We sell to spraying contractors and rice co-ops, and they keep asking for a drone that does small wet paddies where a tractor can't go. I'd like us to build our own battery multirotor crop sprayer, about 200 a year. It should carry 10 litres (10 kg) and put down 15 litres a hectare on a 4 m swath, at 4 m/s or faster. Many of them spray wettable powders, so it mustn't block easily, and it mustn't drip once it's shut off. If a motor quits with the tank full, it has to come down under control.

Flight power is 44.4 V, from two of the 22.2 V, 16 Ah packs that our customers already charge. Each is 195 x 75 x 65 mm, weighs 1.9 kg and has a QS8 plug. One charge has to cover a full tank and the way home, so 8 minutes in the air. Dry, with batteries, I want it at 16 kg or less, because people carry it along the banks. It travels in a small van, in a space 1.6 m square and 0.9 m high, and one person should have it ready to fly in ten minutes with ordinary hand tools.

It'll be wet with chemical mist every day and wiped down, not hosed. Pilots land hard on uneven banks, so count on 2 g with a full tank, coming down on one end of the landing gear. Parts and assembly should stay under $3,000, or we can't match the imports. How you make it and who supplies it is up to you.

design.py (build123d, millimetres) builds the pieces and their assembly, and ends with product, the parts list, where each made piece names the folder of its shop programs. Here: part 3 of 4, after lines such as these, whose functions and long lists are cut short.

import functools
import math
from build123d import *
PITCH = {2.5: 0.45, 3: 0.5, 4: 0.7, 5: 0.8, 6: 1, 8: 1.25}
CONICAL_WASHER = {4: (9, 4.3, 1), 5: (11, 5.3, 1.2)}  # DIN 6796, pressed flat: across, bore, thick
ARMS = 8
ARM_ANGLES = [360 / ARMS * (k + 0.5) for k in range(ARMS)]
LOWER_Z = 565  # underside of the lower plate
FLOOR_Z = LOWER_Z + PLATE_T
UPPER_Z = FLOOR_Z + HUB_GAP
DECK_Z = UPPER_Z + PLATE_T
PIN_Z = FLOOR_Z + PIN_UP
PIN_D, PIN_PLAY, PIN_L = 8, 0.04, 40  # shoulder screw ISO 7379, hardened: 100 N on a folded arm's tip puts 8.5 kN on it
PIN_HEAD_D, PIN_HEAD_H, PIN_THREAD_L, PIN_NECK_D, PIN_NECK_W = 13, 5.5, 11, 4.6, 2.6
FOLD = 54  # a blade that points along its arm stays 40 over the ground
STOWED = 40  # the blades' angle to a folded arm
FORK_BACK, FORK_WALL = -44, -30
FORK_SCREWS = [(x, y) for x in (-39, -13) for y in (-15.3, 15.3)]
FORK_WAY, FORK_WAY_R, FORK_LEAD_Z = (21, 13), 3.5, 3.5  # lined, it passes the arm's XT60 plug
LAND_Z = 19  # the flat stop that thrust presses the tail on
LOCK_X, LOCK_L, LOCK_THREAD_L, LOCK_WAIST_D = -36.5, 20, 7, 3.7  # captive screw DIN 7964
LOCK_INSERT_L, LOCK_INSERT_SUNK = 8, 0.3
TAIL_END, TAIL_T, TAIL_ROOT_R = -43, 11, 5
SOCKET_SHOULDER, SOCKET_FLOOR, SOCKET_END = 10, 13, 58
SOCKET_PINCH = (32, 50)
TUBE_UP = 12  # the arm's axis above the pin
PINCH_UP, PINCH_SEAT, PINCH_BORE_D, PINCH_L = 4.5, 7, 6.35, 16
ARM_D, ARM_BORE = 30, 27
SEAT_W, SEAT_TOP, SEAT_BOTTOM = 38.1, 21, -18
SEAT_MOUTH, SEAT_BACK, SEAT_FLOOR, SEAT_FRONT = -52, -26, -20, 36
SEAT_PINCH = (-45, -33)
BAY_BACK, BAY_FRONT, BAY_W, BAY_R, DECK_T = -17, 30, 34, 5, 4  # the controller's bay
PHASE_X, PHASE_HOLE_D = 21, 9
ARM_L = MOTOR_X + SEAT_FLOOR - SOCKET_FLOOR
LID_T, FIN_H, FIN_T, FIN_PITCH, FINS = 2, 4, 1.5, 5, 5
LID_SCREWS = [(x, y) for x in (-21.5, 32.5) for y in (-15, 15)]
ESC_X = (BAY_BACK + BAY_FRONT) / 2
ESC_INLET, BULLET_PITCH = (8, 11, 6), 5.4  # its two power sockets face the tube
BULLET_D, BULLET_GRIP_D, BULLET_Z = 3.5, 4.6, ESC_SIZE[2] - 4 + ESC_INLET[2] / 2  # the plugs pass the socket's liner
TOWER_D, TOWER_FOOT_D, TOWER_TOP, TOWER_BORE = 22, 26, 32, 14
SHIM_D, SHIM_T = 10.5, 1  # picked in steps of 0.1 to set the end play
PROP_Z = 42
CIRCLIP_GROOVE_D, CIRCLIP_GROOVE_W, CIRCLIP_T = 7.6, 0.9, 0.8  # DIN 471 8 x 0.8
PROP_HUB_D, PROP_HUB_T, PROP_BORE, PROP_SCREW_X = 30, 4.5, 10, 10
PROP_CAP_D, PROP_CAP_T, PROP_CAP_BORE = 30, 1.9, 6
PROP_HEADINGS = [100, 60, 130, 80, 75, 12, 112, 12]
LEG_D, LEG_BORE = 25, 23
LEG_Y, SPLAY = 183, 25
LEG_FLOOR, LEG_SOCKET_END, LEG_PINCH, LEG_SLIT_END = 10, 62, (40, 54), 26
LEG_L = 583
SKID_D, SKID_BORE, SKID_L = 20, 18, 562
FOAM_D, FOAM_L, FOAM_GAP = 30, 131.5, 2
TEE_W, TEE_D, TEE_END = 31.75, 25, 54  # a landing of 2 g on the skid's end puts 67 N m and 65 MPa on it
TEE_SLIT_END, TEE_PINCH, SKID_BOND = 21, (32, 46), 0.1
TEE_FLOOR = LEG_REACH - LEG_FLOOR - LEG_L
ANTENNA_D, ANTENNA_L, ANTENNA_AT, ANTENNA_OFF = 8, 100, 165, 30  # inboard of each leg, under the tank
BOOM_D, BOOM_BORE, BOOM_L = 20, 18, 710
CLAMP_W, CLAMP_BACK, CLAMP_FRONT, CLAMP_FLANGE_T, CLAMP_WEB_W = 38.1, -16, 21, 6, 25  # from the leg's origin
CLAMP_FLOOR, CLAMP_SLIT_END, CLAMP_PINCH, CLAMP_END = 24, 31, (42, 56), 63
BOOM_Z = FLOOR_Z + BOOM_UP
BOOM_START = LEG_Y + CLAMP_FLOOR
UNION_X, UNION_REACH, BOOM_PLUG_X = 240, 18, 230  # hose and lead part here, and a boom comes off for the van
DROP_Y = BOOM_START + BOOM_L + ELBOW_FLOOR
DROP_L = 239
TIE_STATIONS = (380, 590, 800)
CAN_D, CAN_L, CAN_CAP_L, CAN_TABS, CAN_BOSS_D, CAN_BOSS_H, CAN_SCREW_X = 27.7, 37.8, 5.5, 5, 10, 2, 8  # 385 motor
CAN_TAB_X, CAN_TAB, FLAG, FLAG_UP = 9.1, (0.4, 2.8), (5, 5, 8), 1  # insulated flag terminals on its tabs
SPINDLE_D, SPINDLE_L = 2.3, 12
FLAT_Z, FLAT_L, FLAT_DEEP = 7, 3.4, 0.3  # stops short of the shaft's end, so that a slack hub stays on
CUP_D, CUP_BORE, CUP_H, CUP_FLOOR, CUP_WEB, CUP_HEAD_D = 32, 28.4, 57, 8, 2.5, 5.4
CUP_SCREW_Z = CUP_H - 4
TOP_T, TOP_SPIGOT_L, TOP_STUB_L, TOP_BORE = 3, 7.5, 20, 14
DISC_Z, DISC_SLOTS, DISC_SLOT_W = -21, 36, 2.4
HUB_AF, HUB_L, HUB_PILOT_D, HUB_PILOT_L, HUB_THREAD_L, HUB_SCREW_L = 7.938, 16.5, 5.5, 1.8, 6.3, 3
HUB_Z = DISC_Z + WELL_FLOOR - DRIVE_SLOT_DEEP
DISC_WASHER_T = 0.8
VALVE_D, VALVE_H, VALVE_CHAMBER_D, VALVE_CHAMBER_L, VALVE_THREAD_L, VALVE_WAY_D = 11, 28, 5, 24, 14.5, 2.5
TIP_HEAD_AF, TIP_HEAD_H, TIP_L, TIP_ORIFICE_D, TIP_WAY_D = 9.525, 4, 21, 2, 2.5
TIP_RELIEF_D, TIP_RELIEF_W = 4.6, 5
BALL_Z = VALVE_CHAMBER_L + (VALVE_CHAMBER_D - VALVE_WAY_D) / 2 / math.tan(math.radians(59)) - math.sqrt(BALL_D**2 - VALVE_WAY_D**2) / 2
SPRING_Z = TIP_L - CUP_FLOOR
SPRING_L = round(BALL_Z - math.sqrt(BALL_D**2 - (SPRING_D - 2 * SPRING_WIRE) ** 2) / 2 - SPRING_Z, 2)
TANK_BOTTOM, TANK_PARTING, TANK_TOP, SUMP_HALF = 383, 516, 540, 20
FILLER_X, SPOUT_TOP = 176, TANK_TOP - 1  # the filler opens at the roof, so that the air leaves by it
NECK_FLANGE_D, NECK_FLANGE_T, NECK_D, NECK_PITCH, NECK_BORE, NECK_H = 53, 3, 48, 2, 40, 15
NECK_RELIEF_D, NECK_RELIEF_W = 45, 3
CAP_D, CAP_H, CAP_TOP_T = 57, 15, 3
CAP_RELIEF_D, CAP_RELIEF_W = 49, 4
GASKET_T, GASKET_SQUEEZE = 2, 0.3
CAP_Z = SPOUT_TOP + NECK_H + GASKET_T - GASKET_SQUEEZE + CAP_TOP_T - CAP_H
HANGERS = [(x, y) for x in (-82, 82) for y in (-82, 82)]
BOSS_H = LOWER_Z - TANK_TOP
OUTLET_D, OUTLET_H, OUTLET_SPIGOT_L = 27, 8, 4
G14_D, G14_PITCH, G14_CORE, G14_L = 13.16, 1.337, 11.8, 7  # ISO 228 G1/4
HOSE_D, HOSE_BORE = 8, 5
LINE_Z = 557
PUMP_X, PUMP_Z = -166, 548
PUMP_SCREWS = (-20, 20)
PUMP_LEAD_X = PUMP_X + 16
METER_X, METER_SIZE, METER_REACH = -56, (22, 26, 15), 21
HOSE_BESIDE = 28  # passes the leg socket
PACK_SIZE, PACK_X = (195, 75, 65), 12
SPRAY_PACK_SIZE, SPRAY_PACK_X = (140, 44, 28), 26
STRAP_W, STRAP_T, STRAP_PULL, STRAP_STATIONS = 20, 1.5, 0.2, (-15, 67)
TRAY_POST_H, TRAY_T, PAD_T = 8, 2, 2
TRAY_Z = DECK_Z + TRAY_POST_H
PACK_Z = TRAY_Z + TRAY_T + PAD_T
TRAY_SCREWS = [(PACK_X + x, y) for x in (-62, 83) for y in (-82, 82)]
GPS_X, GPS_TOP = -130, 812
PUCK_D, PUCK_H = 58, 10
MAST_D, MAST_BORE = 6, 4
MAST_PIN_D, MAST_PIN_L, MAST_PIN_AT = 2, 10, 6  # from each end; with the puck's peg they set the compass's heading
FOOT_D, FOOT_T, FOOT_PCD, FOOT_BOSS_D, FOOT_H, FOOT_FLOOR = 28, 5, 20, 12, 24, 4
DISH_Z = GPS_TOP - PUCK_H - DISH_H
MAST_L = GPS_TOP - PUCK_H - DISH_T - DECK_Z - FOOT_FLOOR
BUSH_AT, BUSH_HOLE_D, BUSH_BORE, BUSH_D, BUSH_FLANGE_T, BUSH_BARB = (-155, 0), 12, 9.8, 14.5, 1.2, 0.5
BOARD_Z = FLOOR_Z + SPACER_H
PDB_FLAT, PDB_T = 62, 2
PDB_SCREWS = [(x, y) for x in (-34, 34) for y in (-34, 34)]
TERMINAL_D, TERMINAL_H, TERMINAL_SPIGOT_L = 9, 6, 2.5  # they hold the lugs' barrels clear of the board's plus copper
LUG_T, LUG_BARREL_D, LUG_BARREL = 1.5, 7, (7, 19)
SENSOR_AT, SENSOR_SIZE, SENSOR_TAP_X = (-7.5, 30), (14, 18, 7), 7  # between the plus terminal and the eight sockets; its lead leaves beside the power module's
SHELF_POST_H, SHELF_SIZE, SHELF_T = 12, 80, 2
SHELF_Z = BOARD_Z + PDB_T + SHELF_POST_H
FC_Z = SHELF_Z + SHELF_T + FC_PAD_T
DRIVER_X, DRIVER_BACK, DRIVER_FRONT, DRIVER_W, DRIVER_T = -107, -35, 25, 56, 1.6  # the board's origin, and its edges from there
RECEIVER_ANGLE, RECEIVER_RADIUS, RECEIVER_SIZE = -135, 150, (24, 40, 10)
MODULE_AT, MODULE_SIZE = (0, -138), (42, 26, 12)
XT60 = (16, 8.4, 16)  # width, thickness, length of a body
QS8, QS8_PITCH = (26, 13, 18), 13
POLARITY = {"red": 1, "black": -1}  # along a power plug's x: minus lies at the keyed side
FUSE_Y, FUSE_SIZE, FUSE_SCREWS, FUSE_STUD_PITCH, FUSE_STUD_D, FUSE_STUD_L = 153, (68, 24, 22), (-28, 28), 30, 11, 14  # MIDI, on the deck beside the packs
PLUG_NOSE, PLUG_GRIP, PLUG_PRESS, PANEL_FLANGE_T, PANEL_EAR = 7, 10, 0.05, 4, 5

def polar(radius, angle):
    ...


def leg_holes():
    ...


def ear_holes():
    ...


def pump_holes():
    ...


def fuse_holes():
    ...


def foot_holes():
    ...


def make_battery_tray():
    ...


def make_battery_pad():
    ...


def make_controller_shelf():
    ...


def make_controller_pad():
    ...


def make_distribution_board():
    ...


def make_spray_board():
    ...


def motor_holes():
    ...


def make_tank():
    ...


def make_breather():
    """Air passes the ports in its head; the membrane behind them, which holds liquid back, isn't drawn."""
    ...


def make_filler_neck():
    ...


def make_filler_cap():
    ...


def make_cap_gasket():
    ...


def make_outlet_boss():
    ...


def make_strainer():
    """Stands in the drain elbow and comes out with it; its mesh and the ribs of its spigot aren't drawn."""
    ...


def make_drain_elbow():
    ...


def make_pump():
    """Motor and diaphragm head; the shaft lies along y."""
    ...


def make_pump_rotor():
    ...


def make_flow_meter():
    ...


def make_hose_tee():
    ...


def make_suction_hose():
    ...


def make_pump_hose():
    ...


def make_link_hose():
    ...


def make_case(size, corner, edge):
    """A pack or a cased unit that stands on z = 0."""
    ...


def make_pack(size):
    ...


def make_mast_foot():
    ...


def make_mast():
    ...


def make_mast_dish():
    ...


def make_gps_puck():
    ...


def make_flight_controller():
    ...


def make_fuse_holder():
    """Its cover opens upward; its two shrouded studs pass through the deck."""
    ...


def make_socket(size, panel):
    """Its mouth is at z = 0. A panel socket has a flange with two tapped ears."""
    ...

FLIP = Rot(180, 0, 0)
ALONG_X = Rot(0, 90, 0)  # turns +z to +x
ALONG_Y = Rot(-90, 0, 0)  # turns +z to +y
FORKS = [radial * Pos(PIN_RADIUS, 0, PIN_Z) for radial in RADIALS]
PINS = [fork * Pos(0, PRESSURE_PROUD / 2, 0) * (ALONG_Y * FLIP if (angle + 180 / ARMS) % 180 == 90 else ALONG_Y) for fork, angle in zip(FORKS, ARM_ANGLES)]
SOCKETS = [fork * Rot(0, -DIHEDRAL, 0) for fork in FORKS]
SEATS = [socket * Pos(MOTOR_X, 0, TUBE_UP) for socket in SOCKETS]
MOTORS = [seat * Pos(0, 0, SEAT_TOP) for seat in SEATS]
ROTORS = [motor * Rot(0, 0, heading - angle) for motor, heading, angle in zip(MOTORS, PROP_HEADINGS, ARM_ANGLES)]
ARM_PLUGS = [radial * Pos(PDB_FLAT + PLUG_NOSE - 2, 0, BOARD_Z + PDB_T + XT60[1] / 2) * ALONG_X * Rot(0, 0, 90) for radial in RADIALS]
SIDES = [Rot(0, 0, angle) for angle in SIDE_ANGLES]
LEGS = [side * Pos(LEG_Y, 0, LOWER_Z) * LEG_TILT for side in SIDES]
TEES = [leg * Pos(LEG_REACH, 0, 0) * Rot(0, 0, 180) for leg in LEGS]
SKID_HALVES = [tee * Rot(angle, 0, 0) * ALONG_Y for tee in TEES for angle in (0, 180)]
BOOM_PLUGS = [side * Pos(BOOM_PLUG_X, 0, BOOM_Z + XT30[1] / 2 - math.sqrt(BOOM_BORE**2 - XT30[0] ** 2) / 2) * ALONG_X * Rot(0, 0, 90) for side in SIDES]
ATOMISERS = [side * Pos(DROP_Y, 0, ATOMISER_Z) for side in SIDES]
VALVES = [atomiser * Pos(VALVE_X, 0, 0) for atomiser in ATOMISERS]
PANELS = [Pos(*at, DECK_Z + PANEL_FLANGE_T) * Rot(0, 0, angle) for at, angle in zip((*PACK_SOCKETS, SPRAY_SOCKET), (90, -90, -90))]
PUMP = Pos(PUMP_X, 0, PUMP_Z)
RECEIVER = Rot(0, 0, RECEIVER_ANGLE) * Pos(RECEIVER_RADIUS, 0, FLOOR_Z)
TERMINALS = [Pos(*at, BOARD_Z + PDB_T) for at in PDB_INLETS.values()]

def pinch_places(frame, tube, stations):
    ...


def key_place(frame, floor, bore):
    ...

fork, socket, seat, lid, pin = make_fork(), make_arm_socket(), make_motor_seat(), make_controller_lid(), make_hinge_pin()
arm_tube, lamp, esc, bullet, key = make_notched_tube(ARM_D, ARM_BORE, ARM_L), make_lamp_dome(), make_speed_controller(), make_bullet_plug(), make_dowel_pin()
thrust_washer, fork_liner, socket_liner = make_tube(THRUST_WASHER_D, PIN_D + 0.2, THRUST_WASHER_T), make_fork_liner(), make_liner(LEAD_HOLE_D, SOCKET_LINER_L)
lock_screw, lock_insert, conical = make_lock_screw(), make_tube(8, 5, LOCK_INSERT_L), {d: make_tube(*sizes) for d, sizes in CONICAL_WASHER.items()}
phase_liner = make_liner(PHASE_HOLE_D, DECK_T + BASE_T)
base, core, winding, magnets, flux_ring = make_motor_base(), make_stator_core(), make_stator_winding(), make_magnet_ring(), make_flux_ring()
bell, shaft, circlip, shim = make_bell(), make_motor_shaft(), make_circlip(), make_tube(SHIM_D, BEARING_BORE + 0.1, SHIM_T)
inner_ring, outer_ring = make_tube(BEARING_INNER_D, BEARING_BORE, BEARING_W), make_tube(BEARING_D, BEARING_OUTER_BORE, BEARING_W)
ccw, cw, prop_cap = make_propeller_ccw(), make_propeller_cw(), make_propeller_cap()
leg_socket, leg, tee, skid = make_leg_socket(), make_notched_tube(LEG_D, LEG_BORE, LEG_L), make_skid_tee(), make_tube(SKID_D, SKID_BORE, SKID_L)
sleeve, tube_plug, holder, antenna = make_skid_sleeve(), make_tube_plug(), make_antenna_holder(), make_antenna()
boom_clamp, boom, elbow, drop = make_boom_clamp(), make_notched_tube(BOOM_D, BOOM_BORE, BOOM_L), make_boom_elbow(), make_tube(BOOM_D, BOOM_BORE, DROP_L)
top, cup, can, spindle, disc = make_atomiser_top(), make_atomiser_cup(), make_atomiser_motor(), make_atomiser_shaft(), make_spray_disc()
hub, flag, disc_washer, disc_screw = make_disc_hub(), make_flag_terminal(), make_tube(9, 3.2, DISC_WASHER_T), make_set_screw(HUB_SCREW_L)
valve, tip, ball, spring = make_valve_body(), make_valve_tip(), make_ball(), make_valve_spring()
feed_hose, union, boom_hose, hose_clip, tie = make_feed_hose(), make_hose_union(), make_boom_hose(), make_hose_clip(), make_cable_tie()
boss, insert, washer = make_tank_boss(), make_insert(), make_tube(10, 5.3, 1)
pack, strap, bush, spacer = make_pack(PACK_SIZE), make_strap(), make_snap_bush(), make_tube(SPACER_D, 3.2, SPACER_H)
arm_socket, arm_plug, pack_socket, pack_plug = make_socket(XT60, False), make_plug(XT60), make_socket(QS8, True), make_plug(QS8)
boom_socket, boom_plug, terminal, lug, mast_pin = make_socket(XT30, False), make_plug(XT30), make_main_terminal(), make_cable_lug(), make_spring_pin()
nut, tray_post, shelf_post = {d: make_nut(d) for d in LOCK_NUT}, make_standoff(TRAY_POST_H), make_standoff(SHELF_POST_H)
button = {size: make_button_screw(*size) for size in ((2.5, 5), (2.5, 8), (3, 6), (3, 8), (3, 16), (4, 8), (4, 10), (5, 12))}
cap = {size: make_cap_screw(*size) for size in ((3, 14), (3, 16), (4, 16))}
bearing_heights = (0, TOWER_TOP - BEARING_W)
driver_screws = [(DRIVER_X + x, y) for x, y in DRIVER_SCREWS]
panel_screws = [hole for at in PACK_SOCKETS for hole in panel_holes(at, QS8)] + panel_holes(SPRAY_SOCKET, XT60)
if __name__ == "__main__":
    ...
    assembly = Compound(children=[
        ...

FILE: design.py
        *[place * Pos(LOCK_X, 0, LAND_Z + TAIL_T + CONICAL_WASHER[5][2]) * lock_screw for place in FORKS],  # Lock screw
        *[place * Pos(LOCK_X, 0, LAND_Z + TAIL_T) * conical[5] for place in FORKS],  # Lock washer
        *[place * Pos(LOCK_X, 0, LAND_Z - LOCK_INSERT_SUNK - LOCK_INSERT_L) * lock_insert for place in FORKS],  # Lock insert
        *[place * Pos(FORK_BACK, 0, FORK_LEAD_Z) * Rot(0, -90, 0) * Rot(0, 0, 90) * fork_liner for place in FORKS],  # Fork liner
        *[place * socket for place in SOCKETS],  # Arm socket
        *[place * Pos(SOCKET_FLOOR, 0, TUBE_UP) * ALONG_X * socket_liner for place in SOCKETS],  # Socket liner
        *[place * Pos(SOCKET_FLOOR, 0, TUBE_UP) * ALONG_X * arm_tube for place in SOCKETS],  # Arm tube
        *[place * seat for place in SEATS],  # Motor seat
        *[key_place(place * Pos(0, 0, TUBE_UP), SOCKET_FLOOR, ARM_BORE) * key for place in SOCKETS],  # Socket key
        *[key_place(place * Rot(0, 0, 180), -SEAT_FLOOR, ARM_BORE) * key for place in SEATS],  # Seat key
        *[at * cap[3, PINCH_L] for place in SOCKETS for at in pinch_places(place * Pos(0, 0, TUBE_UP), ARM_D, SOCKET_PINCH)],  # Socket screw
        *[at * cap[3, PINCH_L] for place in SEATS for at in pinch_places(place * Rot(0, 180, 0), ARM_D, [-x for x in SEAT_PINCH])],  # Seat screw
        *[place * Pos(0, 0, SEAT_BOTTOM) * FLIP * lid for place in SEATS],  # Controller lid
        *[place * Pos(x, y, SEAT_BOTTOM - LID_T) * FLIP * button[3, 6] for place in SEATS for x, y in LID_SCREWS],  # Lid screw
        *[place * Pos(ESC_X, 0, SEAT_BOTTOM) * esc for place in SEATS],  # Speed controller
        *[place * Pos(ESC_X, way * BULLET_PITCH / 2, SEAT_BOTTOM + BULLET_Z) * Rot(0, -90, 0) * bullet for place in SEATS for way in POLARITY.values()],  # Controller plug
        *[place * Pos(SEAT_FRONT, 0, 0) * ALONG_X * lamp for place in SEATS],  # Lamp dome
        *[place * base for place in MOTORS],  # Motor base
        *[place * Pos(x, y, -DECK_T) * FLIP * button[4, 10] for place in MOTORS for x, y in motor_holes()],  # Motor screw
        *[place * Pos(PHASE_X, 0, -DECK_T) * FLIP * phase_liner for place in MOTORS],  # Phase liner
        *[place * core for place in MOTORS],  # Stator core
        *[place * winding for place in MOTORS],  # Stator winding
        *[place * Pos(0, 0, z) * outer_ring for place in MOTORS for z in bearing_heights],  # Bearing outer ring
        *[place * Pos(0, 0, z) * inner_ring for place in ROTORS for z in bearing_heights],  # Bearing inner ring
        *[place * Pos(0, 0, z) * shim for place in ROTORS for z in (-SHIM_T, TOWER_TOP)],  # Shim
        *[place * Pos(0, 0, -SHIM_T - CIRCLIP_T) * circlip for place in ROTORS],  # Circlip
        *[place * shaft for place in ROTORS],  # Motor shaft
        *[place * bell for place in ROTORS],  # Bell
        *[place * flux_ring for place in ROTORS],  # Flux ring
        *[place * magnets for place in ROTORS],  # Magnet ring
        *[place * Pos(0, 0, PROP_Z + PROP_HUB_T / 2) * ccw for place in ROTORS[0::2]],  # Propeller CCW
        *[place * Pos(0, 0, PROP_Z + PROP_HUB_T / 2) * cw for place in ROTORS[1::2]],  # Propeller CW
        *[place * Pos(0, 0, PROP_Z + PROP_HUB_T) * prop_cap for place in ROTORS],  # Propeller cap
        *[place * Pos(x, 0, PROP_Z + PROP_HUB_T + PROP_CAP_T) * cap[3, 14] for place in ROTORS for x in (-PROP_SCREW_X, PROP_SCREW_X)],  # Propeller screw
        *[place * leg_socket for place in LEGS],  # Leg socket
        *[at * cap[3, PINCH_L] for place in LEGS for at in pinch_places(place, LEG_D, LEG_PINCH)],  # Leg screw
        *[place * Pos(LEG_FLOOR, 0, 0) * ALONG_X * leg for place in LEGS],  # Leg tube
        *[key_place(place, LEG_FLOOR, LEG_BORE) * key for place in LEGS],  # Leg key
        *[place * Pos(ANTENNA_AT, 0, 0) * ALONG_X * holder for place in LEGS],  # Antenna holder
        *[place * Pos(ANTENNA_AT, 0, -ANTENNA_OFF) * ALONG_X * antenna for place in LEGS],  # Antenna
        *[place * tee for place in TEES],  # Skid tee
        *[key_place(place, TEE_FLOOR, LEG_BORE) * key for place in TEES],  # Tee key
        *[at * cap[3, PINCH_L] for place in TEES for at in pinch_places(place, LEG_D, TEE_PINCH)],  # Tee screw
        *[place * Pos(0, 0, -SKID_L / 2) * skid for place in SKID_HALVES[0::2]],  # Skid tube
        *[place * Pos(0, 0, TEE_W / 2 + k * (FOAM_L + FOAM_GAP)) * sleeve for place in SKID_HALVES for k in (0, 1)],  # Skid sleeve
        *[place * Pos(0, 0, SKID_L / 2) * tube_plug for place in SKID_HALVES],  # Skid plug
        *[side * Pos(LEG_Y, 0, FLOOR_Z) * boom_clamp for side in SIDES],  # Boom clamp
        *[Pos(*at, FLOOR_Z + CLAMP_FLANGE_T) * cap[4, 16] for at in leg_holes()],  # Clamp screw
        *[Pos(*at, DECK_Z) * button[4, 10] for at in ear_holes()],  # Ear screw
        *[at * cap[3, PINCH_L] for side in SIDES for at in pinch_places(side * Pos(LEG_Y, 0, BOOM_Z), BOOM_D, CLAMP_PINCH)],  # Boom screw
        *[side * Pos(BOOM_START, 0, BOOM_Z) * ALONG_X * boom for side in SIDES],  # Boom tube
        *[key_place(side * Pos(LEG_Y, 0, BOOM_Z), CLAMP_FLOOR, BOOM_BORE) * key for side in SIDES],  # Boom key
        *[place * boom_socket for place in BOOM_PLUGS],  # Boom socket
        *[place * boom_plug for place in BOOM_PLUGS],  # Boom plug
        *[side * Pos(DROP_Y, 0, BOOM_Z) * elbow for side in SIDES],  # Boom elbow
        *[place * Pos(0, 0, CUP_H + TOP_T) * drop for place in ATOMISERS],  # Drop tube
        *[place * Pos(0, 0, CUP_H) * top for place in ATOMISERS],  # Atomiser top
        *[place * cup for place in ATOMISERS],  # Atomiser cup
        *[place * Rot(0, 0, angle) * Pos(0, CUP_D / 2, CUP_SCREW_Z) * ALONG_Y * button[2.5, 8] for place in ATOMISERS for angle in (0, 180)],  # Cup screw
        *[place * Rot(0, 0, 90) * FLIP * can for place in ATOMISERS],  # Atomiser motor
        *[place * FLIP * spindle for place in ATOMISERS],  # Atomiser shaft
        *[place * Rot(0, 0, 90) * Pos(way * CAN_TAB_X, 0, CAN_L + FLAG_UP) * flag for place in ATOMISERS for way in POLARITY.values()],  # Motor terminal
        *[place * Pos(0, y, -CUP_WEB) * FLIP * button[2.5, 5] for place in ATOMISERS for y in (-CAN_SCREW_X, CAN_SCREW_X)],  # Atomiser screw
        *[place * Pos(0, 0, HUB_Z) * hub for place in ATOMISERS],  # Disc hub
        *[place * Pos(0, SPINDLE_D / 2 - FLAT_DEEP + HUB_SCREW_L, -FLAT_Z) * ALONG_Y * disc_screw for place in ATOMISERS],  # Disc screw
        *[place * Pos(0, 0, DISC_Z) * disc for place in ATOMISERS],  # Spray disc
        *[place * Pos(0, 0, DISC_Z) * FLIP * disc_washer for place in ATOMISERS],  # Disc washer
        *[place * Pos(0, 0, DISC_Z - DISC_WASHER_T) * FLIP * button[3, 6] for place in ATOMISERS],  # Hub screw
        *[place * valve for place in VALVES],  # Valve body
        *[place * Pos(0, 0, -CUP_FLOOR) * tip for place in VALVES],  # Valve tip
        *[place * Pos(0, 0, SPRING_Z) * spring for place in VALVES],  # Valve spring
        *[place * Pos(0, 0, BALL_Z) * ball for place in VALVES],  # Valve ball
        *[place * Pos(0, 0, VALVE_H + 2) * hose_clip for place in VALVES],  # Hose clip
        *[side * feed_hose for side in SIDES],  # Feed hose
        *[side * Pos(UNION_X, HOSE_BESIDE, LINE_Z) * union for side in SIDES],  # Hose union
        *[side * boom_hose for side in SIDES],  # Boom hose
        *[side * Pos(x, 0, BOOM_Z) * ALONG_X * Rot(0, 0, 45) * tie for side in SIDES for x in TIE_STATIONS],  # Cable tie
        make_tank(),  # Tank-1
        Pos(FILLER_X, 0, SPOUT_TOP) * make_filler_neck(),  # Filler neck-1
        Pos(FILLER_X, 0, CAP_Z) * make_filler_cap(),  # Filler cap-1
        Pos(FILLER_X, 0, CAP_Z + CAP_H - CAP_TOP_T - GASKET_T) * make_cap_gasket(),  # Cap gasket-1
        Pos(FILLER_X, 0, CAP_Z + CAP_H) * make_breather(),  # Breather-1
        *[Pos(*at, TANK_TOP) * boss for at in HANGERS],  # Tank boss
        *[Pos(*at, TANK_TOP + BOSS_H) * insert for at in HANGERS],  # Tank insert
        *[Pos(*at, FLOOR_Z) * washer for at in HANGERS],  # Tank washer
        *[Pos(*at, FLOOR_Z + 1) * button[5, 12] for at in HANGERS],  # Tank screw
        Pos(0, 0, TANK_BOTTOM) * make_outlet_boss(),  # Outlet boss-1
        Pos(0, 0, TANK_BOTTOM - OUTLET_H + G14_L) * make_strainer(),  # Strainer-1
        Pos(0, 0, TANK_BOTTOM - OUTLET_H) * make_drain_elbow(),  # Drain elbow-1
        make_suction_hose(),  # Suction hose-1
        PUMP * make_pump(),  # Pump-1
        PUMP * make_pump_rotor(),  # Pump rotor-1
        *[Pos(*at, FLOOR_Z) * button[4, 8] for at in pump_holes()],  # Pump screw
        make_pump_hose(),  # Pump hose-1
        Pos(METER_X, 0, LINE_Z) * make_flow_meter(),  # Flow meter-1
        make_link_hose(),  # Link hose-1
        Pos(0, 0, LINE_Z) * make_hose_tee(),  # Hose tee-1
        *[Pos(*at, FLOOR_Z) * spacer for at in PDB_SCREWS + driver_screws],  # Board spacer
        *[Pos(*at, LOWER_Z) * FLIP * button[3, 16] for at in PDB_SCREWS + driver_screws],  # Board screw
        Pos(0, 0, BOARD_Z) * make_distribution_board(),  # Distribution board-1
        *[place * terminal for place in TERMINALS],  # Main terminal
        Pos(*SENSOR_AT, BOARD_Z + PDB_T) * make_case(SENSOR_SIZE, 1, 0.5),  # Current sensor-1
        *[place * Pos(0, 0, TERMINAL_H) * lug for place in TERMINALS],  # Main lug
        *[place * Pos(0, 0, TERMINAL_H + LUG_T) * conical[4] for place in TERMINALS],  # Lug washer
        *[place * Pos(0, 0, TERMINAL_H + LUG_T + CONICAL_WASHER[4][2]) * button[4, 8] for place in TERMINALS],  # Lug screw
        *[place * arm_socket for place in ARM_PLUGS],  # Arm power socket
        *[place * arm_plug for place in ARM_PLUGS],  # Arm power plug
        Pos(DRIVER_X, 0, BOARD_Z) * make_spray_board(),  # Spray board-1
        *[Pos(*at, BOARD_Z + DRIVER_T) * nut[3] for at in driver_screws],  # Board nut
        *[Pos(*at, BOARD_Z + PDB_T) * shelf_post for at in PDB_SCREWS],  # Shelf post
        Pos(0, 0, SHELF_Z) * make_controller_shelf(),  # Controller shelf-1
        *[Pos(*at, SHELF_Z + SHELF_T) * button[3, 6] for at in PDB_SCREWS],  # Shelf screw
        Pos(0, 0, SHELF_Z + SHELF_T) * make_controller_pad(),  # Controller pad-1
        Pos(0, 0, FC_Z) * make_flight_controller(),  # Flight controller-1
        RECEIVER * make_case(RECEIVER_SIZE, 2, 1),  # Receiver-1
        Pos(*MODULE_AT, FLOOR_Z) * make_case(MODULE_SIZE, 2, 1),  # Power module-1
        Pos(0, FUSE_Y, DECK_Z) * make_fuse_holder(),  # Fuse holder-1
        *[Pos(*at, UPPER_Z) * FLIP * button[4, 8] for at in fuse_holes()],  # Fuse screw
        Pos(PUMP_LEAD_X, 0, FLOOR_Z) * bush,  # Snap bush-1
        Pos(*BUSH_AT, DECK_Z) * bush,  # Snap bush-2
        *[place * pack_socket for place in PANELS[:2]],  # Pack socket
        *[place * pack_plug for place in PANELS[:2]],  # Pack plug
        PANELS[2] * make_socket(XT60, True),  # Spray pack socket-1
        PANELS[2] * arm_plug,  # Spray pack plug-1
        *[Pos(*at, UPPER_Z) * FLIP * button[3, 6] for at in panel_screws],  # Panel screw
        *[Pos(*at, DECK_Z) * tray_post for at in TRAY_SCREWS],  # Tray post
        *[Pos(*at, UPPER_Z) * FLIP * button[3, 6] for at in TRAY_SCREWS],  # Post screw
        Pos(0, 0, TRAY_Z) * make_battery_tray(),  # Battery tray-1
        *[Pos(*at, TRAY_Z + TRAY_T) * button[3, 6] for at in TRAY_SCREWS],  # Tray screw
        Pos(PACK_X, 0, TRAY_Z + TRAY_T) * make_battery_pad(),  # Battery pad-1
        *[Pos(PACK_X, way * PACK_SIZE[1] / 2, PACK_Z) * pack for way in (1, -1)],  # Flight pack
        Pos(SPRAY_PACK_X, 0, PACK_Z + PACK_SIZE[2]) * make_pack(SPRAY_PACK_SIZE),  # Spray pack-1
        *[Pos(x, 0, TRAY_Z) * strap for x in STRAP_STATIONS],  # Strap
        Pos(GPS_X, 0, DECK_Z) * make_mast_foot(),  # Mast foot-1
        *[Pos(GPS_X + x, y, UPPER_Z) * FLIP * button[3, 8] for x, y in foot_holes()],  # Foot screw

        Pos(GPS_X, 0, DECK_Z + FOOT_FLOOR) * make_mast(),  # Mast-1
        *[Pos(GPS_X, 0, DECK_Z + FOOT_FLOOR + z) * ALONG_Y * mast_pin for z in (MAST_PIN_AT, MAST_L - MAST_PIN_AT)],  # Mast pin
        Pos(GPS_X, 0, DISH_Z) * make_mast_dish(),  # Mast dish-1
        Pos(GPS_X, 0, GPS_TOP - PUCK_H) * make_gps_puck(),  # GPS puck-1
    ])

    # ------------------------------------------------------------ pieces
    ALU, ANODISED = "aluminium 6061-T6", "black anodised"
    LAMINATE, CARBON = "phenolic laminate", "#1c1d1f plastic"
    COMPOSITE = "PA6-GF30"
    ORANGE = "#e08a1e plastic"  # the tank's polyethylene is a grade stabilised against sunlight

    def made(folder, material, finish, **more):
        return {"folder": folder, "material": material, "finish": finish, **more}

    def unit(name, material, finish, grams, **more):
        return {"bought": name, "material": material, "finish": finish, "grams": grams, **more}

    def stainless(name):
        return {"bought": f"{name} A2" if "x" in name else name, "material": "stainless steel 304", "finish": "stainless steel"}

    def carbon_tube(d, bore, length, ends=""):
        return unit(f"roll-wrapped carbon fibre tube {d} x {bore}, {length:.0f} long{ends}", "carbon fibre", CARBON, round(1.55e-3 * math.pi / 4 * (d * d - bore * bore) * length, 1))

    def hose(grams):
        return unit("polyurethane hose 8 x 5", "TPU", "#e6e8d2 plastic", grams, tube=HOSE_D)

    def thread(male, d, pitch, start, end):
        return {"male": male, "d": d, "pitch": pitch, "from": list(start), "to": list(end)}

    def standoff(length, grams):
        halves = [thread(False, 3, PITCH[3], (0, 0, z), (0, 0, length / 2)) for z in (0, length)]
        return unit(f"hexagon standoff M3 x {length}, female-female, 5.5 across flats, brass", "brass", "brass", grams, threads=halves)

    def panel_socket(name, size, grams):
        ears = [thread(False, 3, PITCH[3], (x, 0, -PANEL_FLANGE_T), (x, 0, 0)) for x in (-size[0] / 2 - PANEL_EAR, size[0] / 2 + PANEL_EAR)]
        return unit(name, "PA66", "#e8a21c plastic", grams, threads=ears)

    stator_name = "wound stator 52 x 15, 24 slots, 170 KV, 44.4 V 25 A"
    can_name, pump_name = "small brushed DC motor 385, 12 V, 9500 rpm, shaft with a flat", "DC motor 12 V 18 W with diaphragm pump head, 2.5 l/min, 3 bar, push-in ports 8, brass inserts M4"
    pieces = {
        "Lower plate": made("lower_plate", LAMINATE, CARBON),
        "Upper plate": made("upper_plate", LAMINATE, CARBON),
        "Battery tray": made("battery_tray", LAMINATE, CARBON),
        "Controller shelf": made("controller_shelf", LAMINATE, CARBON),
        "Battery pad": made("battery_pad", "foam", "black foam"),
        "Controller pad": made("controller_pad", "foam", "black foam"),
        "Fork": made("fork", ALU, ANODISED),
        "Arm socket": made("arm_socket", ALU, ANODISED),
        "Pressure sleeve": made("pressure_sleeve", "stainless steel 316", "stainless steel"),
        "Fork liner": made("fork_liner", "PA12", "black plastic"),
        "Motor seat": made("motor_seat", ALU, ANODISED),
        "Controller lid": made("controller_lid", ALU, ANODISED),
        "Lamp dome": made("lamp_dome", "PC", "white plastic"),
        "Motor base": made("motor_base", ALU, ANODISED),
        "Bell": made("bell", ALU, ANODISED),
        "Flux ring": made("flux_ring", "mild steel S235", "black paint"),
        "Motor shaft": made("motor_shaft", "stainless steel 420", "stainless steel"),
        "Propeller CCW": made("propeller_ccw", COMPOSITE, CARBON),
        "Propeller CW": made("propeller_cw", COMPOSITE, CARBON),
        "Propeller cap": made("propeller_cap", ALU, ANODISED),
        "Leg socket": made("leg_socket", ALU, ANODISED),
        "Skid tee": made("skid_tee", ALU, ANODISED),
        "Antenna holder": made("antenna_holder", "PA12", "black plastic"),
        "Skid sleeve": made("skid_sleeve", "foam", "#ece6d6 foam"),
        "Boom clamp": made("boom_clamp", ALU, ANODISED),
        "Boom elbow": made("boom_elbow", "PA12", "black plastic"),
        "Atomiser top": made("atomiser_top", ALU, ANODISED),
        "Atomiser cup": made("atomiser_cup", "PA12", "black plastic"),
        "Spray disc": made("spray_disc", "acetal (POM)", "white plastic"),
        "Disc hub": made("disc_hub", "stainless steel 316", "stainless steel"),
        "Valve body": made("valve_body", "acetal (POM)", "black plastic", threads=[thread(False, 6, PITCH[6], (0, 0, 0), (0, 0, VALVE_THREAD_L))]),
        "Valve tip": made("valve_tip", "stainless steel 316", "stainless steel", threads=[thread(True, 6, PITCH[6], (0, 0, TIP_RELIEF_W), (0, 0, TIP_L))]),
        "Valve spring": made("valve_spring", "stainless steel 304", "stainless steel"),
        "Tank": made("tank", "HDPE", ORANGE),
        "Filler neck": made("filler_neck", "HDPE", ORANGE, threads=[thread(True, NECK_D, NECK_PITCH, (0, 0, NECK_FLANGE_T + NECK_RELIEF_W), (0, 0, NECK_H))]),
        "Filler cap": made("filler_cap", "HDPE", "#d8701a plastic", threads=[thread(False, NECK_D, NECK_PITCH, (0, 0, 0), (0, 0, CAP_H - CAP_TOP_T - CAP_RELIEF_W))]),
        "Cap gasket": made("cap_gasket", "rubber EPDM", "black rubber"),
        "Tank boss": made("tank_boss", "HDPE", "black plastic"),
        "Outlet boss": made("outlet_boss", "HDPE", "black plastic"),
        "Distribution board": made("distribution_board", "FR4", "black plastic"),
        "Spray board": made("spray_board", "FR4", "green plastic"),
        "Arm tube": carbon_tube(ARM_D, ARM_BORE, ARM_L, ", ends notched"),
        "Leg tube": carbon_tube(LEG_D, LEG_BORE, LEG_L, ", ends notched"),
        "Skid tube": carbon_tube(SKID_D, SKID_BORE, SKID_L),
        "Boom tube": carbon_tube(BOOM_D, BOOM_BORE, BOOM_L, ", ends notched"),
        "Drop tube": carbon_tube(BOOM_D, BOOM_BORE, DROP_L),
        "Mast": carbon_tube(MAST_D, MAST_BORE, MAST_L, ", ends cross-drilled"),
        "Stator core": unit(stator_name, "electrical steel", "grey steel", 122),
        "Stator winding": unit(stator_name, "copper", "copper", 52),
        "Magnet ring": unit("neodymium rotor magnet ring 56.7 x 52.8 x 15, 28 poles", "neodymium", "nickel", 35),
        "Bearing outer ring": {"bought": "BEARING 688"},
        "Bearing inner ring": {"bought": "BEARING 688"},
        "Shim": unit("bearing shim washer 8 x 10.5 x 1", "stainless steel", "stainless steel", 0.3),
        "Circlip": unit("shaft circlip DIN 471 8 x 0.8, groove 7.6 x 0.9", "stainless steel", "stainless steel", 0.24, flexible=True),
        "Speed controller": unit("potted brushless speed controller 40 A, 12S, with navigation LED", "epoxy", "dark grey plastic", 26),
        "Controller plug": unit("sleeved bullet plug 3.5, 40 A", "brass", "black plastic", 0.9),
        "Hinge pin": unit("shoulder screw 8 x 40, M6, ISO 7379, hardened stainless", "stainless steel 420", "stainless steel", 23,
                          threads=[thread(True, 6, PITCH[6], (0, 0, -PIN_L - PIN_NECK_W), (0, 0, -PIN_L - PIN_THREAD_L))]),
        "Disc spring": unit("disc spring DIN 2093 A, 16 x 8.2 x 0.9, 1010 N, stainless", "stainless spring steel 301", "stainless steel", 1.05),
        "Spring shim": unit("hard shim washer 8 x 16 x 0.5", "stainless spring steel 301", "stainless steel", 0.6),
        "Thrust washer": unit("friction washer 8.2 x 13 x 1.5, resin-bonded fibre", "phenolic laminate", "black plastic", 0.2),
        "Lock screw": unit("captive socket cap screw DIN 7964 M5 x 20, thread 7 long, A2", "stainless steel 304", "stainless steel", 3.6,
                           threads=[thread(True, 5, PITCH[5], (0, 0, LOCK_THREAD_L - LOCK_L), (0, 0, -LOCK_L))]),
        "Lock washer": unit("conical spring washer DIN 6796 M5, A2", "stainless steel 304", "stainless steel", 0.7),
        "Lock insert": unit("key-locking thread insert M5 in M8 x 1.25, 8 long, stainless", "stainless steel 303", "stainless steel", 1.7,
                            threads=[thread(male, d, PITCH[d], (0, 0, 0), (0, 0, LOCK_INSERT_L)) for male, d in ((True, 8), (False, 5))]),
        "Socket liner": unit("flanged nylon cable bush 10 x 12 x 22", "PA66", "black plastic", 1),
        "Phase liner": unit("flanged nylon cable bush 7 x 9 x 10", "PA66", "black plastic", 0.3),
        "Mast pin": unit("slotted spring pin ISO 8752 2 x 10, stainless", "stainless spring steel 301", "stainless steel", 0.15, flexible=True),
        "Skid plug": unit("tube end plug or cap, plug for tube dia. 20 x 1-2", "polyethylene", "white plastic", 1.5),
        "Atomiser motor": unit(can_name, "steel", "zinc steel", 75.2, threads=[thread(False, 2.5, PITCH[2.5], (x, 0, 0), (x, 0, -3)) for x in (-CAN_SCREW_X, CAN_SCREW_X)]),
        "Atomiser shaft": unit(can_name, "steel", "steel", 0.48),
        "Motor terminal": unit("insulated flag receptacle 2.8 x 0.4", "PA66", "blue plastic", 0.4),
        "Disc washer": unit("large washer ISO 7093 M3, 9 x 0.8, A2", "stainless steel 304", "stainless steel", 0.35),
        "Valve ball": {"bought": "BALL 4.5", "material": "stainless steel 316", "finish": "stainless steel"},
        "Pump": unit(pump_name, "PA6", "black plastic", 170, threads=[thread(False, 4, PITCH[4], (0, y, LOWER_Z - PUMP_Z), (0, y, LOWER_Z - PUMP_Z - 6)) for y in PUMP_SCREWS]),
        "Pump rotor": unit(pump_name, "steel", "copper", 50),
        "Flow meter": unit("turbine flow meter 0.3 to 3 l/min, 5 V, push-in ports 8", "acetal", "black plastic", 22),
        "Hose tee": unit("push-in tee, 8 mm tube", "PBT", "black plastic", 12),
        "Hose union": unit("push-in straight union, 8 mm tube", "PBT", "black plastic", 7),
        "Drain elbow": unit("acetal push-in swivel elbow, thread G1/4 with captive seal, for 8 mm tube", "acetal", "black plastic", 9, threads=[thread(True, G14_D, G14_PITCH, (0, 0, 0), (0, 0, G14_L))]),
        "Breather": unit("snap-in membrane breather, 5 l/min, for an 8 mm hole, 3 mm wall", "PP", "black plastic", 0.8),
        "Strainer": unit("finger strainer 11 x 30, 50 mesh, ribbed spigot 8", "PP", "blue plastic", 1.5),
        "Suction hose": hose(10),
        "Pump hose": hose(3),
        "Link hose": hose(1.5),
        "Feed hose": hose(8),
        "Boom hose": hose(36),
        "Hose clip": unit("ear hose clip 7.8 to 9.5", "stainless steel", "stainless steel", 1, flexible=True),
        "Cable tie": unit("cable tie 3.6 x 140, nylon, 180 N", "PA66", "black plastic", 0.7, flexible=True),
        "Flight pack": unit("lithium polymer pack 6S 22.2 V 16 Ah 15 C, with protection and thermistor", "lithium polymer", "#d4d2d2 plastic", 1900),
        "Spray pack": unit("lithium polymer pack 3S 11.1 V 4 Ah, with protection and thermistor", "lithium polymer", "#b9b9b7 plastic", 325),
        "Strap": unit("hook-and-loop battery strap 20 x 550", "fabric", "black fabric", 14, flexible=True),
        "Flight controller": unit("flight controller 5 V 2 W, with gyroscopes, accelerometers and barometer", "aluminium", "light grey paint", 65),
        "Receiver": unit("radio receiver 2.4 GHz with telemetry, 5 V, two antenna sockets", "ABS", "black plastic", 14),
        "Antenna": unit("sleeve dipole antenna 2.4 GHz, 8 x 100, with coaxial lead", "ABS", "black plastic", 9),
        "Power module": unit("power module 12S to 5 V 3 A, fused, with voltage sensor, input for a current sensor and status light", "aluminium", "dark grey paint", 28),
        "GPS puck": unit("GPS receiver with compass, 5 V, with a locating peg", "ASA", "white plastic", 34),
        "Mast foot": made("mast_foot", ALU, ANODISED),
        "Mast dish": made("mast_dish", ALU, ANODISED),
        "Arm power socket": unit("XT60 board socket, right-angled, 30 A", "PA66", "#e8b81c plastic", 4),
        "Arm power plug": unit("XT60 plug, 30 A", "PA66", "#e8b81c plastic", 3.5),
        "Pack socket": panel_socket("QS8 panel socket with brass nuts, 110 A, 300 A peak", QS8, 22),
        "Pack plug": unit("QS8 anti-spark plug, 110 A, 300 A peak", "PA66", "black plastic", 18),
        "Spray pack socket": panel_socket("XT60 panel socket with brass nuts, 30 A", XT60, 6),
        "Fuse holder": unit("panel fuse holder with cover, rear studs and MIDI fuse 150 A 58 V, brass inserts M4", "PA66", "black plastic", 42,
                            threads=[thread(False, 4, PITCH[4], (x, 0, 0), (x, 0, 6)) for x in FUSE_SCREWS]),
        "Main terminal": unit("solder-in screw terminal M4, 100 A, tinned brass", "brass", "tin", 2.9, threads=[thread(False, 4, PITCH[4], (0, 0, TERMINAL_H), (0, 0, -TERMINAL_SPIGOT_L))]),
        "Main lug": unit("tube cable lug 10 mm2, M4, tinned copper", "copper", "tin", 3.5),
        "Current sensor": unit("Hall current sensor 200 A, 5 V, solder-on", "epoxy", "black plastic", 3),
        "Lug washer": unit("conical spring washer DIN 6796 M4, A2", "stainless steel 304", "stainless steel", 0.4),
        "Boom socket": unit("XT30 cable socket, 15 A", "PA66", "#e8b81c plastic", 1),
        "Boom plug": unit("XT30 plug, 15 A", "PA66", "#e8b81c plastic", 1),
        "Spray pack plug": unit("XT60 plug, 30 A", "PA66", "#e8b81c plastic", 3.5),
        "Snap bush": unit("nylon snap bushing for a 12 mm hole, 3 mm panel", "PA66", "black plastic", 0.3, flexible=True),
        "Board spacer": unit("round spacer M3 x 5, bore 3.2, outside 6, nylon", "PA6", "natural white nylon", 0.12),
        "Shelf post": standoff(SHELF_POST_H, 2.11),
        "Tray post": standoff(TRAY_POST_H, 1.41),
        "Tank insert": {"bought": "INSERT M5x8"},
        # Screws in tapped metal are set with medium threadlocker, but for those on spring washers. It isn't drawn
        **{name: stainless(size) for size, names in {
            "ISO7089 M5": ("Tank washer",), "ISO7089 M6": ("Pin washer",), "ISO10511 M3": ("Board nut",), "ISO7040 M6": ("Pin nut",), "ISO4026 M3x3": ("Disc screw",),
            "ISO2338 3x8": ("Socket key", "Seat key", "Leg key", "Tee key", "Boom key"),
            "ISO4762 M3x14": ("Propeller screw",), "ISO4762 M3x16": ("Socket screw", "Seat screw", "Leg screw", "Tee screw", "Boom screw"),
            "ISO4762 M4x16": ("Clamp screw",), "ISO7380 M2.5x5": ("Atomiser screw",), "ISO7380 M2.5x8": ("Cup screw",),
            "ISO7380 M3x6": ("Lid screw", "Shelf screw", "Panel screw", "Post screw", "Tray screw", "Hub screw"), "ISO7380 M3x8": ("Fork screw", "Foot screw"), "ISO7380 M3x16": ("Board screw",),
            "ISO7380 M4x8": ("Pump screw", "Fuse screw", "Lug screw"), "ISO7380 M4x10": ("Motor screw", "Ear screw"), "ISO7380 M5x12": ("Tank screw",)}.items() for name in names},
    }

    # ------------------------------------------------------------ names, points and directions
    X, Y, Z = (1, 0, 0), (0, 1, 0), (0, 0, 1)
    BACK, LEFT, BELOW = (-1, 0, 0), (0, -1, 0), (0, 0, -1)
    WORLD = Location()
    arms, sides = range(1, ARMS + 1), (1, 2)

    def point(frame, *xyz):
        return [round(v, 3) for v in (frame * Pos(*xyz)).position]

    def toward(frame, way):
        return [round(v, 6) for v in ((frame * Pos(*way)).position - frame.position).normalized()]

    def share(name, k, count):
        """The copies of a piece that belong to arm or side k."""
        return [f"{name}-{count * (k - 1) + i + 1}" for i in range(count)]

    def each(k, *names):
        return [f"{name}-{k}" for name in names]

    def propeller(k):
        return f"Propeller {'CCW' if k % 2 else 'CW'}-{(k + 1) // 2}"

    def spin(k):
        return 1 if k % 2 else -1

    def stowed(k):
        """How far a rotor is turned by hand before its arm is folded."""
        return (STOWED - PROP_HEADINGS[k - 1] + ARM_ANGLES[k - 1]) % 180

    # ------------------------------------------------------------ bodies, joins, joints and drives
    bodies, joins, joints, stops, drives, springs = {"frame": []}, [], [], [], [], []
    UNSCREWED = 360 * math.ceil((LOCK_L - TAIL_T - CONICAL_WASHER[5][2]) / PITCH[5])
    for k, fork_at, motor_at in zip(arms, FORKS, MOTORS):
        bodies[f"arm {k}"] = [
            *each(k, "Arm socket", "Socket liner", "Arm tube", "Motor seat", "Controller lid", "Speed controller", "Lamp dome", "Motor base", "Phase liner", "Stator core", "Stator winding"),
            *each(k, "Socket key", "Seat key", "Lock washer"), *share("Thrust washer", k, 2), *share("Controller plug", k, 2),
            *share("Socket screw", k, 2), *share("Seat screw", k, 2), *share("Lid screw", k, 4), *share("Motor screw", k, 4), *share("Bearing outer ring", k, 2)]
        bodies[f"rotor {k}"] = [
            propeller(k), *each(k, "Bell", "Flux ring", "Magnet ring", "Motor shaft", "Circlip", "Propeller cap"),
            *share("Bearing inner ring", k, 2), *share("Shim", k, 2), *share("Propeller screw", k, 2)]
        bodies[f"lock {k}"] = each(k, "Lock screw")
        joins += [[*each(k, a, b), how] for a, b, how in (
            ("Arm tube", "Arm socket", "clamp"), ("Arm tube", "Motor seat", "clamp"), ("Speed controller", "Controller lid", "glue"), ("Lamp dome", "Motor seat", "glue"),
            ("Stator core", "Motor base", "glue"), ("Flux ring", "Bell", "glue"), ("Magnet ring", "Flux ring", "glue"), ("Motor shaft", "Bell", "press"),
            ("Circlip", "Motor shaft", "snap"), ("Fork liner", "Fork", "glue"), ("Socket liner", "Arm socket", "glue"), ("Phase liner", "Motor seat", "glue"),
            ("Socket key", "Arm socket", "press"), ("Seat key", "Motor seat", "press"), ("Arm power plug", "Arm power socket", "press"))]
        joins += [[name, f"Arm socket-{k}", "glue"] for name in share("Thrust washer", k, 2)] + [[name, f"Speed controller-{k}", "press"] for name in share("Controller plug", k, 2)]
        joins += [[ring, f"Motor base-{k}", how] for ring, how in zip(share("Bearing outer ring", k, 2), ("press", "glue"))]  # the upper one with anaerobic retaining compound
        joins += [[ring, f"Motor shaft-{k}", "press"] for ring in share("Bearing inner ring", k, 2)]  # a push fit on the ground shaft
        joins += [[f"Arm power socket-{k}", "Distribution board-1", "solder"]]
        joints += [
            # The lock screw comes off the fork's thread, but not off the arm: its waist runs in the tail's keeper thread, and it folds with the tail
            {"name": f"lock {k}", "type": "screw", "on": "frame", "moves": f"lock {k}", "at": point(fork_at, LOCK_X, 0, LAND_Z), "axis": Z, "pitch": PITCH[5], "range": [0, UNSCREWED], "comes_out": True},
            {"name": f"fold {k}", "type": "hinge", "on": "frame", "moves": f"arm {k}", "at": point(fork_at, 0, 0, 0), "axis": toward(fork_at, Y), "range": [0, FOLD],
             "after": {f"lock {k}": UNSCREWED, f"rotor {k}": stowed(k)}, "holds_by": [share("Thrust washer", k, 2)[0], f"Pressure sleeve-{k}"]},
            {"name": f"rotor {k}", "type": "hinge", "on": f"arm {k}", "moves": f"rotor {k}", "at": point(motor_at, 0, 0, TOWER_TOP / 2), "axis": toward(motor_at, Z)}]
        stops += [{"joint": f"fold {k}", "at": at, "between": each(k, "Arm socket", "Fork")} for at in (0, FOLD)]
        # 170 rpm a volt is 0.056 N m an ampere: 12 A in a full hover, 16 A rated, 23 A peak, 6900 rpm with the propeller on
        drives += [{"joint": f"rotor {k}", "by": each(k, "Stator core", "Magnet ring"), "rated": 0.9, "peak": 1.3, "speed": 6900 * 6}]
    for k, atomiser_at, valve_at in zip(sides, ATOMISERS, VALVES):
        bodies[f"disc {k}"] = each(k, "Spray disc", "Atomiser shaft", "Disc hub", "Disc screw", "Disc washer", "Hub screw")
        joins += [[*each(k, a, b), how] for a, b, how in (
            ("Leg tube", "Leg socket", "clamp"), ("Leg tube", "Skid tee", "clamp"), ("Skid tube", "Skid tee", "glue"), ("Boom tube", "Boom clamp", "clamp"),
            ("Boom tube", "Boom elbow", "glue"), ("Drop tube", "Boom elbow", "glue"), ("Drop tube", "Atomiser top", "glue"),
            ("Leg key", "Leg socket", "press"), ("Tee key", "Skid tee", "press"), ("Boom key", "Boom clamp", "press"), ("Boom plug", "Boom socket", "press"),
            ("Antenna holder", "Leg tube", "glue"), ("Antenna", "Antenna holder", "glue"), ("Feed hose", "Hose union", "press"), ("Boom hose", "Hose union", "press"),
            ("Boom hose", "Valve body", "press"), ("Hose clip", "Boom hose", "crimp"))]
        joins += [[name, f"Atomiser motor-{k}", "press"] for name in share("Motor terminal", k, 2)]
        joins += [[name, f"Skid tube-{k}", "glue"] for name in share("Skid sleeve", k, 4)] + [[name, f"Skid tube-{k}", "press"] for name in share("Skid plug", k, 2)]  # the plugs' ribs grip
        joins += [[name, f"Boom tube-{k}", "tie"] for name in share("Cable tie", k, len(TIE_STATIONS))] + [[f"Feed hose-{k}", "Hose tee-1", "press"]]
        joints += [{"name": f"disc {k}", "type": "hinge", "on": "frame", "moves": f"disc {k}", "at": point(atomiser_at, 0, 0, 0), "axis": Z}]
        drives += [{"joint": f"disc {k}", "by": each(k, "Atomiser motor", "Atomiser shaft"), "rated": 0.008, "peak": 0.05, "speed": 7000 * 6}]
        bodies[f"valve {k}"] = each(k, "Valve ball")
        joints += [{"name": f"valve {k}", "type": "slide", "on": "frame", "moves": f"valve {k}", "at": point(valve_at, 0, 0, BALL_Z), "axis": BELOW, "range": [0, 1], "holds_by": "load"}]
        springs += [{"copy": f"Valve spring-{k}", "from": ["frame", point(valve_at, 0, 0, SPRING_Z)], "to": [f"valve {k}", point(valve_at, 0, 0, SPRING_Z + SPRING_L)]}]
    bodies["pump rotor"], bodies["cap"] = ["Pump rotor-1"], ["Filler cap-1", "Cap gasket-1", "Breather-1"]
    joints += [
        {"name": "pump", "type": "hinge", "on": "frame", "moves": "pump rotor", "at": point(PUMP, 0, 0, 0), "axis": Y},
        {"name": "cap", "type": "screw", "on": "frame", "moves": "cap", "at": [FILLER_X, 0, CAP_Z], "axis": Z, "pitch": NECK_PITCH, "range": [0, 360 * 5], "comes_out": True}]
    # 1.7 l/min at 1 bar through both valves, which open at 0.45 bar: 15 l/ha on a swath of 4 m at 4.7 m/s
    drives += [{"joint": "pump", "by": ["Pump-1", "Pump rotor-1"], "rated": 0.03, "peak": 0.1, "speed": 4000 * 6}]
    hangers = range(1, len(HANGERS) + 1)
    joins += [[name, "Tank-1", "weld"] for name in ("Filler neck-1", "Outlet boss-1", *share("Tank boss", 1, 4))]  # spin welds
    joins += [[*each(k, "Tank insert", "Tank boss"), "press"] for k in hangers]  # knurled, and melted in
    joins += [[*each(1, a, b), how] for a, b, how in (
        ("Breather", "Filler cap", "snap"), ("Strainer", "Drain elbow", "press"), ("Suction hose", "Drain elbow", "press"), ("Suction hose", "Pump", "press"), ("Pump hose", "Pump", "press"),
        ("Pump hose", "Flow meter", "press"), ("Link hose", "Flow meter", "press"), ("Link hose", "Hose tee", "press"), ("Flow meter", "Lower plate", "glue"),
        ("Controller pad", "Controller shelf", "glue"), ("Flight controller", "Controller pad", "glue"), ("Receiver", "Lower plate", "glue"), ("Power module", "Lower plate", "glue"),
        ("Battery pad", "Battery tray", "glue"), ("Mast", "Mast foot", "glue"), ("Mast dish", "Mast", "glue"), ("GPS puck", "Mast dish", "glue"), ("Spray pack plug", "Spray pack socket", "press"))]
    joins += [["Mast pin-1", "Mast foot-1", "press"], ["Mast pin-2", "Mast dish-1", "press"], *[[name, "Distribution board-1", "solder"] for name in (*share("Main terminal", 1, 2), "Current sensor-1")]]
    joins += [["Snap bush-1", "Lower plate-1", "snap"], ["Snap bush-2", "Upper plate-1", "snap"], *[[*each(k, "Pack plug", "Pack socket"), "press"] for k in sides]]
    joins += [[f"Strap-{k}", name, "tie"] for k in sides for name in ("Battery tray-1", "Flight pack-1", "Flight pack-2", "Spray pack-1")]  # drawn through a buckle and closed by hook and loop

    # ------------------------------------------------------------ order of assembly
    def put(names, frame=WORLD, way=Z, travel=60):
        return {"put": [names] if isinstance(names, str) else names, "from": toward(frame, way), "travel": travel}

    def lay(names, how):
        return {"put": [names] if isinstance(names, str) else names, "in_place": how}

    def group(name, first, *steps):
        return {"group": name, "steps": [{"put": [first] if isinstance(first, str) else first}, *steps]}

    order = []
    for k, at in zip(arms, MOTORS):
        lower, upper = zip(share("Bearing outer ring", k, 2), share("Bearing inner ring", k, 2))
        shims = share("Shim", k, 2)
        order += [
            # The upper bearing is pushed on the shaft by its inner ring; the shaft then enters the lower one, whose inner ring stands on a hollow anvil
            group(f"rotor {k}", f"Bell-{k}", put(f"Motor shaft-{k}", at), put(shims[1], at, BELOW), put(list(upper), at, BELOW),
                  put(f"Flux ring-{k}", at, BELOW), put(f"Magnet ring-{k}", at, BELOW)),
            group(f"motor {k}", f"Motor base-{k}", put(list(lower), at, BELOW, 20), put(each(k, "Stator core", "Stator winding"), at),
                  put(f"@rotor {k}", at), put(shims[0], at, BELOW, 10), put(f"Circlip-{k}", at, BELOW, 10)),
            group(f"fork {k}", f"Fork-{k}", put(f"Fork liner-{k}", FORKS[k - 1], BACK, 20), put(f"Lock insert-{k}", travel=25)),
            group(f"pin {k}", f"Hinge pin-{k}", *[put(name, PINS[k - 1], BELOW, 55) for name in (*share("Disc spring", k, 2)[::-1], f"Spring shim-{k}")]),
            group(f"socket {k}", f"Arm socket-{k}", put(f"Socket liner-{k}", at, X, 75), put(f"Socket key-{k}", at, Z, 15),
                  *[put(name, at, way, 10) for name, way in zip(share("Thrust washer", k, 2), (Y, LEFT))]),
            group(f"lid {k}", f"Controller lid-{k}", put(f"Speed controller-{k}", at, Z, 20), put(share("Controller plug", k, 2), at, BACK, 25)),
            group(f"arm {k}", f"Motor seat-{k}", put(f"Seat key-{k}", at, Z, 15), put(f"@motor {k}", at, Z, 20), put([*share("Motor screw", k, 4), f"Phase liner-{k}"], at, BELOW),
                  put(f"Lamp dome-{k}", at, X, 20), put(f"Arm tube-{k}", at, BACK), put(share("Seat screw", k, 2), at, Y, 30),
                  put(f"@socket {k}", at, BACK), put(share("Socket screw", k, 2), at, Y, 30), put(f"@lid {k}", at, BELOW, 30), put(share("Lid screw", k, 4), at, BELOW, 15))]
    for k, leg_at, side_at, tee_at in zip(sides, LEGS, SIDES, TEES):
        sleeves, plugs = share("Skid sleeve", k, 4), share("Skid plug", k, 2)
        order += [
            group(f"leg socket {k}", f"Leg socket-{k}", put(f"Leg key-{k}", leg_at, Z, 15)),
            group(f"antenna {k}", f"Antenna holder-{k}", put(f"Antenna-{k}", leg_at, X, 20)),
            group(f"leg {k}", f"Skid tee-{k}", put(f"Tee key-{k}", tee_at, Z, 15), put(f"Skid tube-{k}", tee_at, Y, SKID_L / 2 + TEE_W),
                  *[put(name, tee_at, way, SKID_L / 2) for way, names in ((Y, [*sleeves[:2], plugs[0]]), (LEFT, [*sleeves[2:], plugs[1]])) for name in names],
                  put(f"Leg tube-{k}", tee_at, X), put(share("Tee screw", k, 2), tee_at, Y, 30), put(f"@antenna {k}", tee_at, X, ANTENNA_AT + ANTENNA_L),
                  put(f"@leg socket {k}", tee_at, X), put(share("Leg screw", k, 2), leg_at, Y, 30)),
            group(f"valve {k}", f"Valve body-{k}", put(f"Valve ball-{k}", WORLD, BELOW, 25), put(f"Valve spring-{k}", WORLD, BELOW, 25)),
            group(f"spinner {k}", each(k, "Atomiser motor", "Atomiser shaft"), put(f"Disc hub-{k}", WORLD, BELOW, 15), put(f"Disc screw-{k}", side_at, Y, 15), put(share("Motor terminal", k, 2), travel=10)),
            group(f"atomiser {k}", f"Atomiser cup-{k}", put(f"@spinner {k}", travel=85), put(share("Atomiser screw", k, 2), WORLD, BELOW, 20),
                  put(f"@valve {k}"), put(f"Valve tip-{k}", WORLD, BELOW, 25), *[put(name, WORLD, BELOW, 20) for name in each(k, "Spray disc", "Disc washer", "Hub screw")]),
            group(f"boom lead {k}", f"Boom socket-{k}", put(f"Boom plug-{k}", side_at, X, 15)),
            group(f"boom {k}", f"Boom elbow-{k}", put(f"Boom tube-{k}", side_at, BACK), put(f"Drop tube-{k}", WORLD, BELOW), put(f"Atomiser top-{k}", WORLD, BELOW),
                  put(f"@atomiser {k}", WORLD, BELOW, 40), *[put(name, side_at, way, 15) for name, way in zip(share("Cup screw", k, 2), (Y, LEFT))], put(f"@boom lead {k}", side_at, BACK, 40)),
            group(f"clamp {k}", f"Boom clamp-{k}", put(f"Boom key-{k}", travel=15))]
    fork_screws = share("Fork screw", 1, 2 * ARMS * len(FORK_SCREWS))
    order += [
        group("drain", "Drain elbow-1", put("Strainer-1", travel=15)),
        group("cap", "Filler cap-1", put("Cap gasket-1", WORLD, BELOW, 20), put("Breather-1", travel=15)),
        group("tank", "Tank-1", put(["Filler neck-1", *share("Tank boss", 1, 4)], travel=20), put(share("Tank insert", 1, 4), travel=15),
              put("Outlet boss-1", WORLD, BELOW, 20), put("@drain", WORLD, BELOW, 50)),
        group("distribution", "Distribution board-1", put([*share("Arm power socket", 1, ARMS), *share("Main terminal", 1, 2), "Current sensor-1"], travel=15)),
        group("mast", "Mast foot-1", put("Mast-1", travel=30), put("Mast dish-1", travel=20), put(share("Mast pin", 1, 2), WORLD, Y, 30), put("GPS puck-1", travel=10)),
        group("deck", "Upper plate-1", put("Snap bush-2", travel=15), put([*share("Pack socket", 1, 2), "Spray pack socket-1", "Fuse holder-1", *share("Tray post", 1, 4), "@mast"], travel=25),
              put([*share("Panel screw", 1, 6), *share("Post screw", 1, 4), *share("Foot screw", 1, 3), *share("Fuse screw", 1, 2)], WORLD, BELOW, 15)),
        {"put": ["Lower plate-1"]},
        put("Snap bush-1", travel=15),
        put([f"@fork {k}" for k in arms], travel=15),
        put([*fork_screws[:len(fork_screws) // 2], *share("Board screw", 1, 8)], WORLD, BELOW, 25),
        put([*share("Board spacer", 1, 8), "Receiver-1", "Power module-1"], travel=45),
        put(["@distribution", "Spray board-1"], travel=45),
        put([*share("Shelf post", 1, 4), *share("Board nut", 1, 4)], travel=45),
        put(["Pump-1", "Pump rotor-1"], WORLD, BELOW, 20),
        put(share("Pump screw", 1, 2), travel=45),
        put("Flow meter-1", WORLD, BELOW, 20),
        lay("Pump hose-1", "threaded"),
        put("Link hose-1", WORLD, X, 20),
        put("Hose tee-1", WORLD, X, 20)]
    for k, at, pin_at, plug_at in zip(arms, FORKS, PINS, ARM_PLUGS):
        # The arm's plug goes ahead of it through the fork
        outward, rise = Vector(toward(at, X)), PIN_Z + FORK_LEAD_Z - plug_at.position.Z
        order += [{"put": [f"Arm power plug-{k}"], "path": [list(outward * (PLUG_NOSE + 1)), [0, 0, rise], list(outward * 130)]},
                  put(f"@arm {k}", at, (1, 0, 0.1), 80), put(f"Pressure sleeve-{k}", at, Y, 15), put(f"@pin {k}", pin_at, Z, 55),
                  put(f"Pin washer-{k}", pin_at, BELOW, 12), put(f"Pin nut-{k}", pin_at, BELOW, 12), put(f"Lock washer-{k}", travel=10), put(f"Lock screw-{k}", travel=30)]
    order += [
        put("Controller shelf-1", travel=40), put([*share("Shelf screw", 1, 4), "Controller pad-1"], travel=40), put("Flight controller-1", travel=40),
        put(["@leg 1", "@leg 2"], WORLD, BELOW, 30), put(["@clamp 1", "@clamp 2"], travel=45), put(share("Clamp screw", 1, 8), travel=45),
        *[lay(f"Feed hose-{k}", "threaded") for k in sides],
        *[step for k, at in zip(sides, SIDES) for step in (put(f"@boom {k}", at, X, 60), put(share("Boom screw", k, 2), at, Y, 30), put(f"Hose union-{k}", at, X, 20))],
        *[lay(f"Boom hose-{k}", "threaded") for k in sides],
        lay(share("Hose clip", 1, 2), "threaded"),
        lay(share("Cable tie", 1, 2 * len(TIE_STATIONS)), "tied"),
        put("@tank", WORLD, BELOW, 150), put(share("Tank washer", 1, 4), travel=50), put(share("Tank screw", 1, 4), travel=50),
        lay("Suction hose-1", "threaded"),
        put("@deck", travel=30), put([*fork_screws[len(fork_screws) // 2:], *share("Ear screw", 1, 4)], travel=20),
        # The deck comes ready wired; its two main leads are screwed down through the hatch
        *[put(name, travel=40) for k in sides for name in each(k, "Main lug", "Lug washer", "Lug screw")],
        put("Battery tray-1", travel=20), put([*share("Tray screw", 1, 4), "Battery pad-1"], travel=20),
        put("Flight pack-1", travel=20), put("Flight pack-2", travel=80), put("Spray pack-1", travel=20), lay(share("Strap", 1, 2), "tied"),
        put("@cap", travel=90)]
    for k, at in zip(arms, MOTORS):
        order += [put(propeller(k), at, Z, 20), put(f"Propeller cap-{k}", at, Z, 20), put(share("Propeller screw", k, 2), at, Z, 25)]
    order += [put([*share("Pack plug", 1, 2), "Spray pack plug-1"], travel=90)]

    # ------------------------------------------------------------ harness
    def lead(d, colour, *through):
        return {"d": d, "finish": f"{colour} rubber", "through": list(through)}

    def via(xyz, way, frame=WORLD, body="frame"):
        return [body, point(frame, *xyz), toward(frame, way)]

    def round_hub(radius, z, start, end):
        """Points on an arc about the middle of the hub, between two angles."""
        count, way = max(round(abs(end - start) / 35), 1), math.copysign(90, end - start)
        return [via((*polar(radius, a), z), (*polar(1, a + way), 0)) for a in (start + (end - start) * (i + 0.5) / count for i in range(count))]
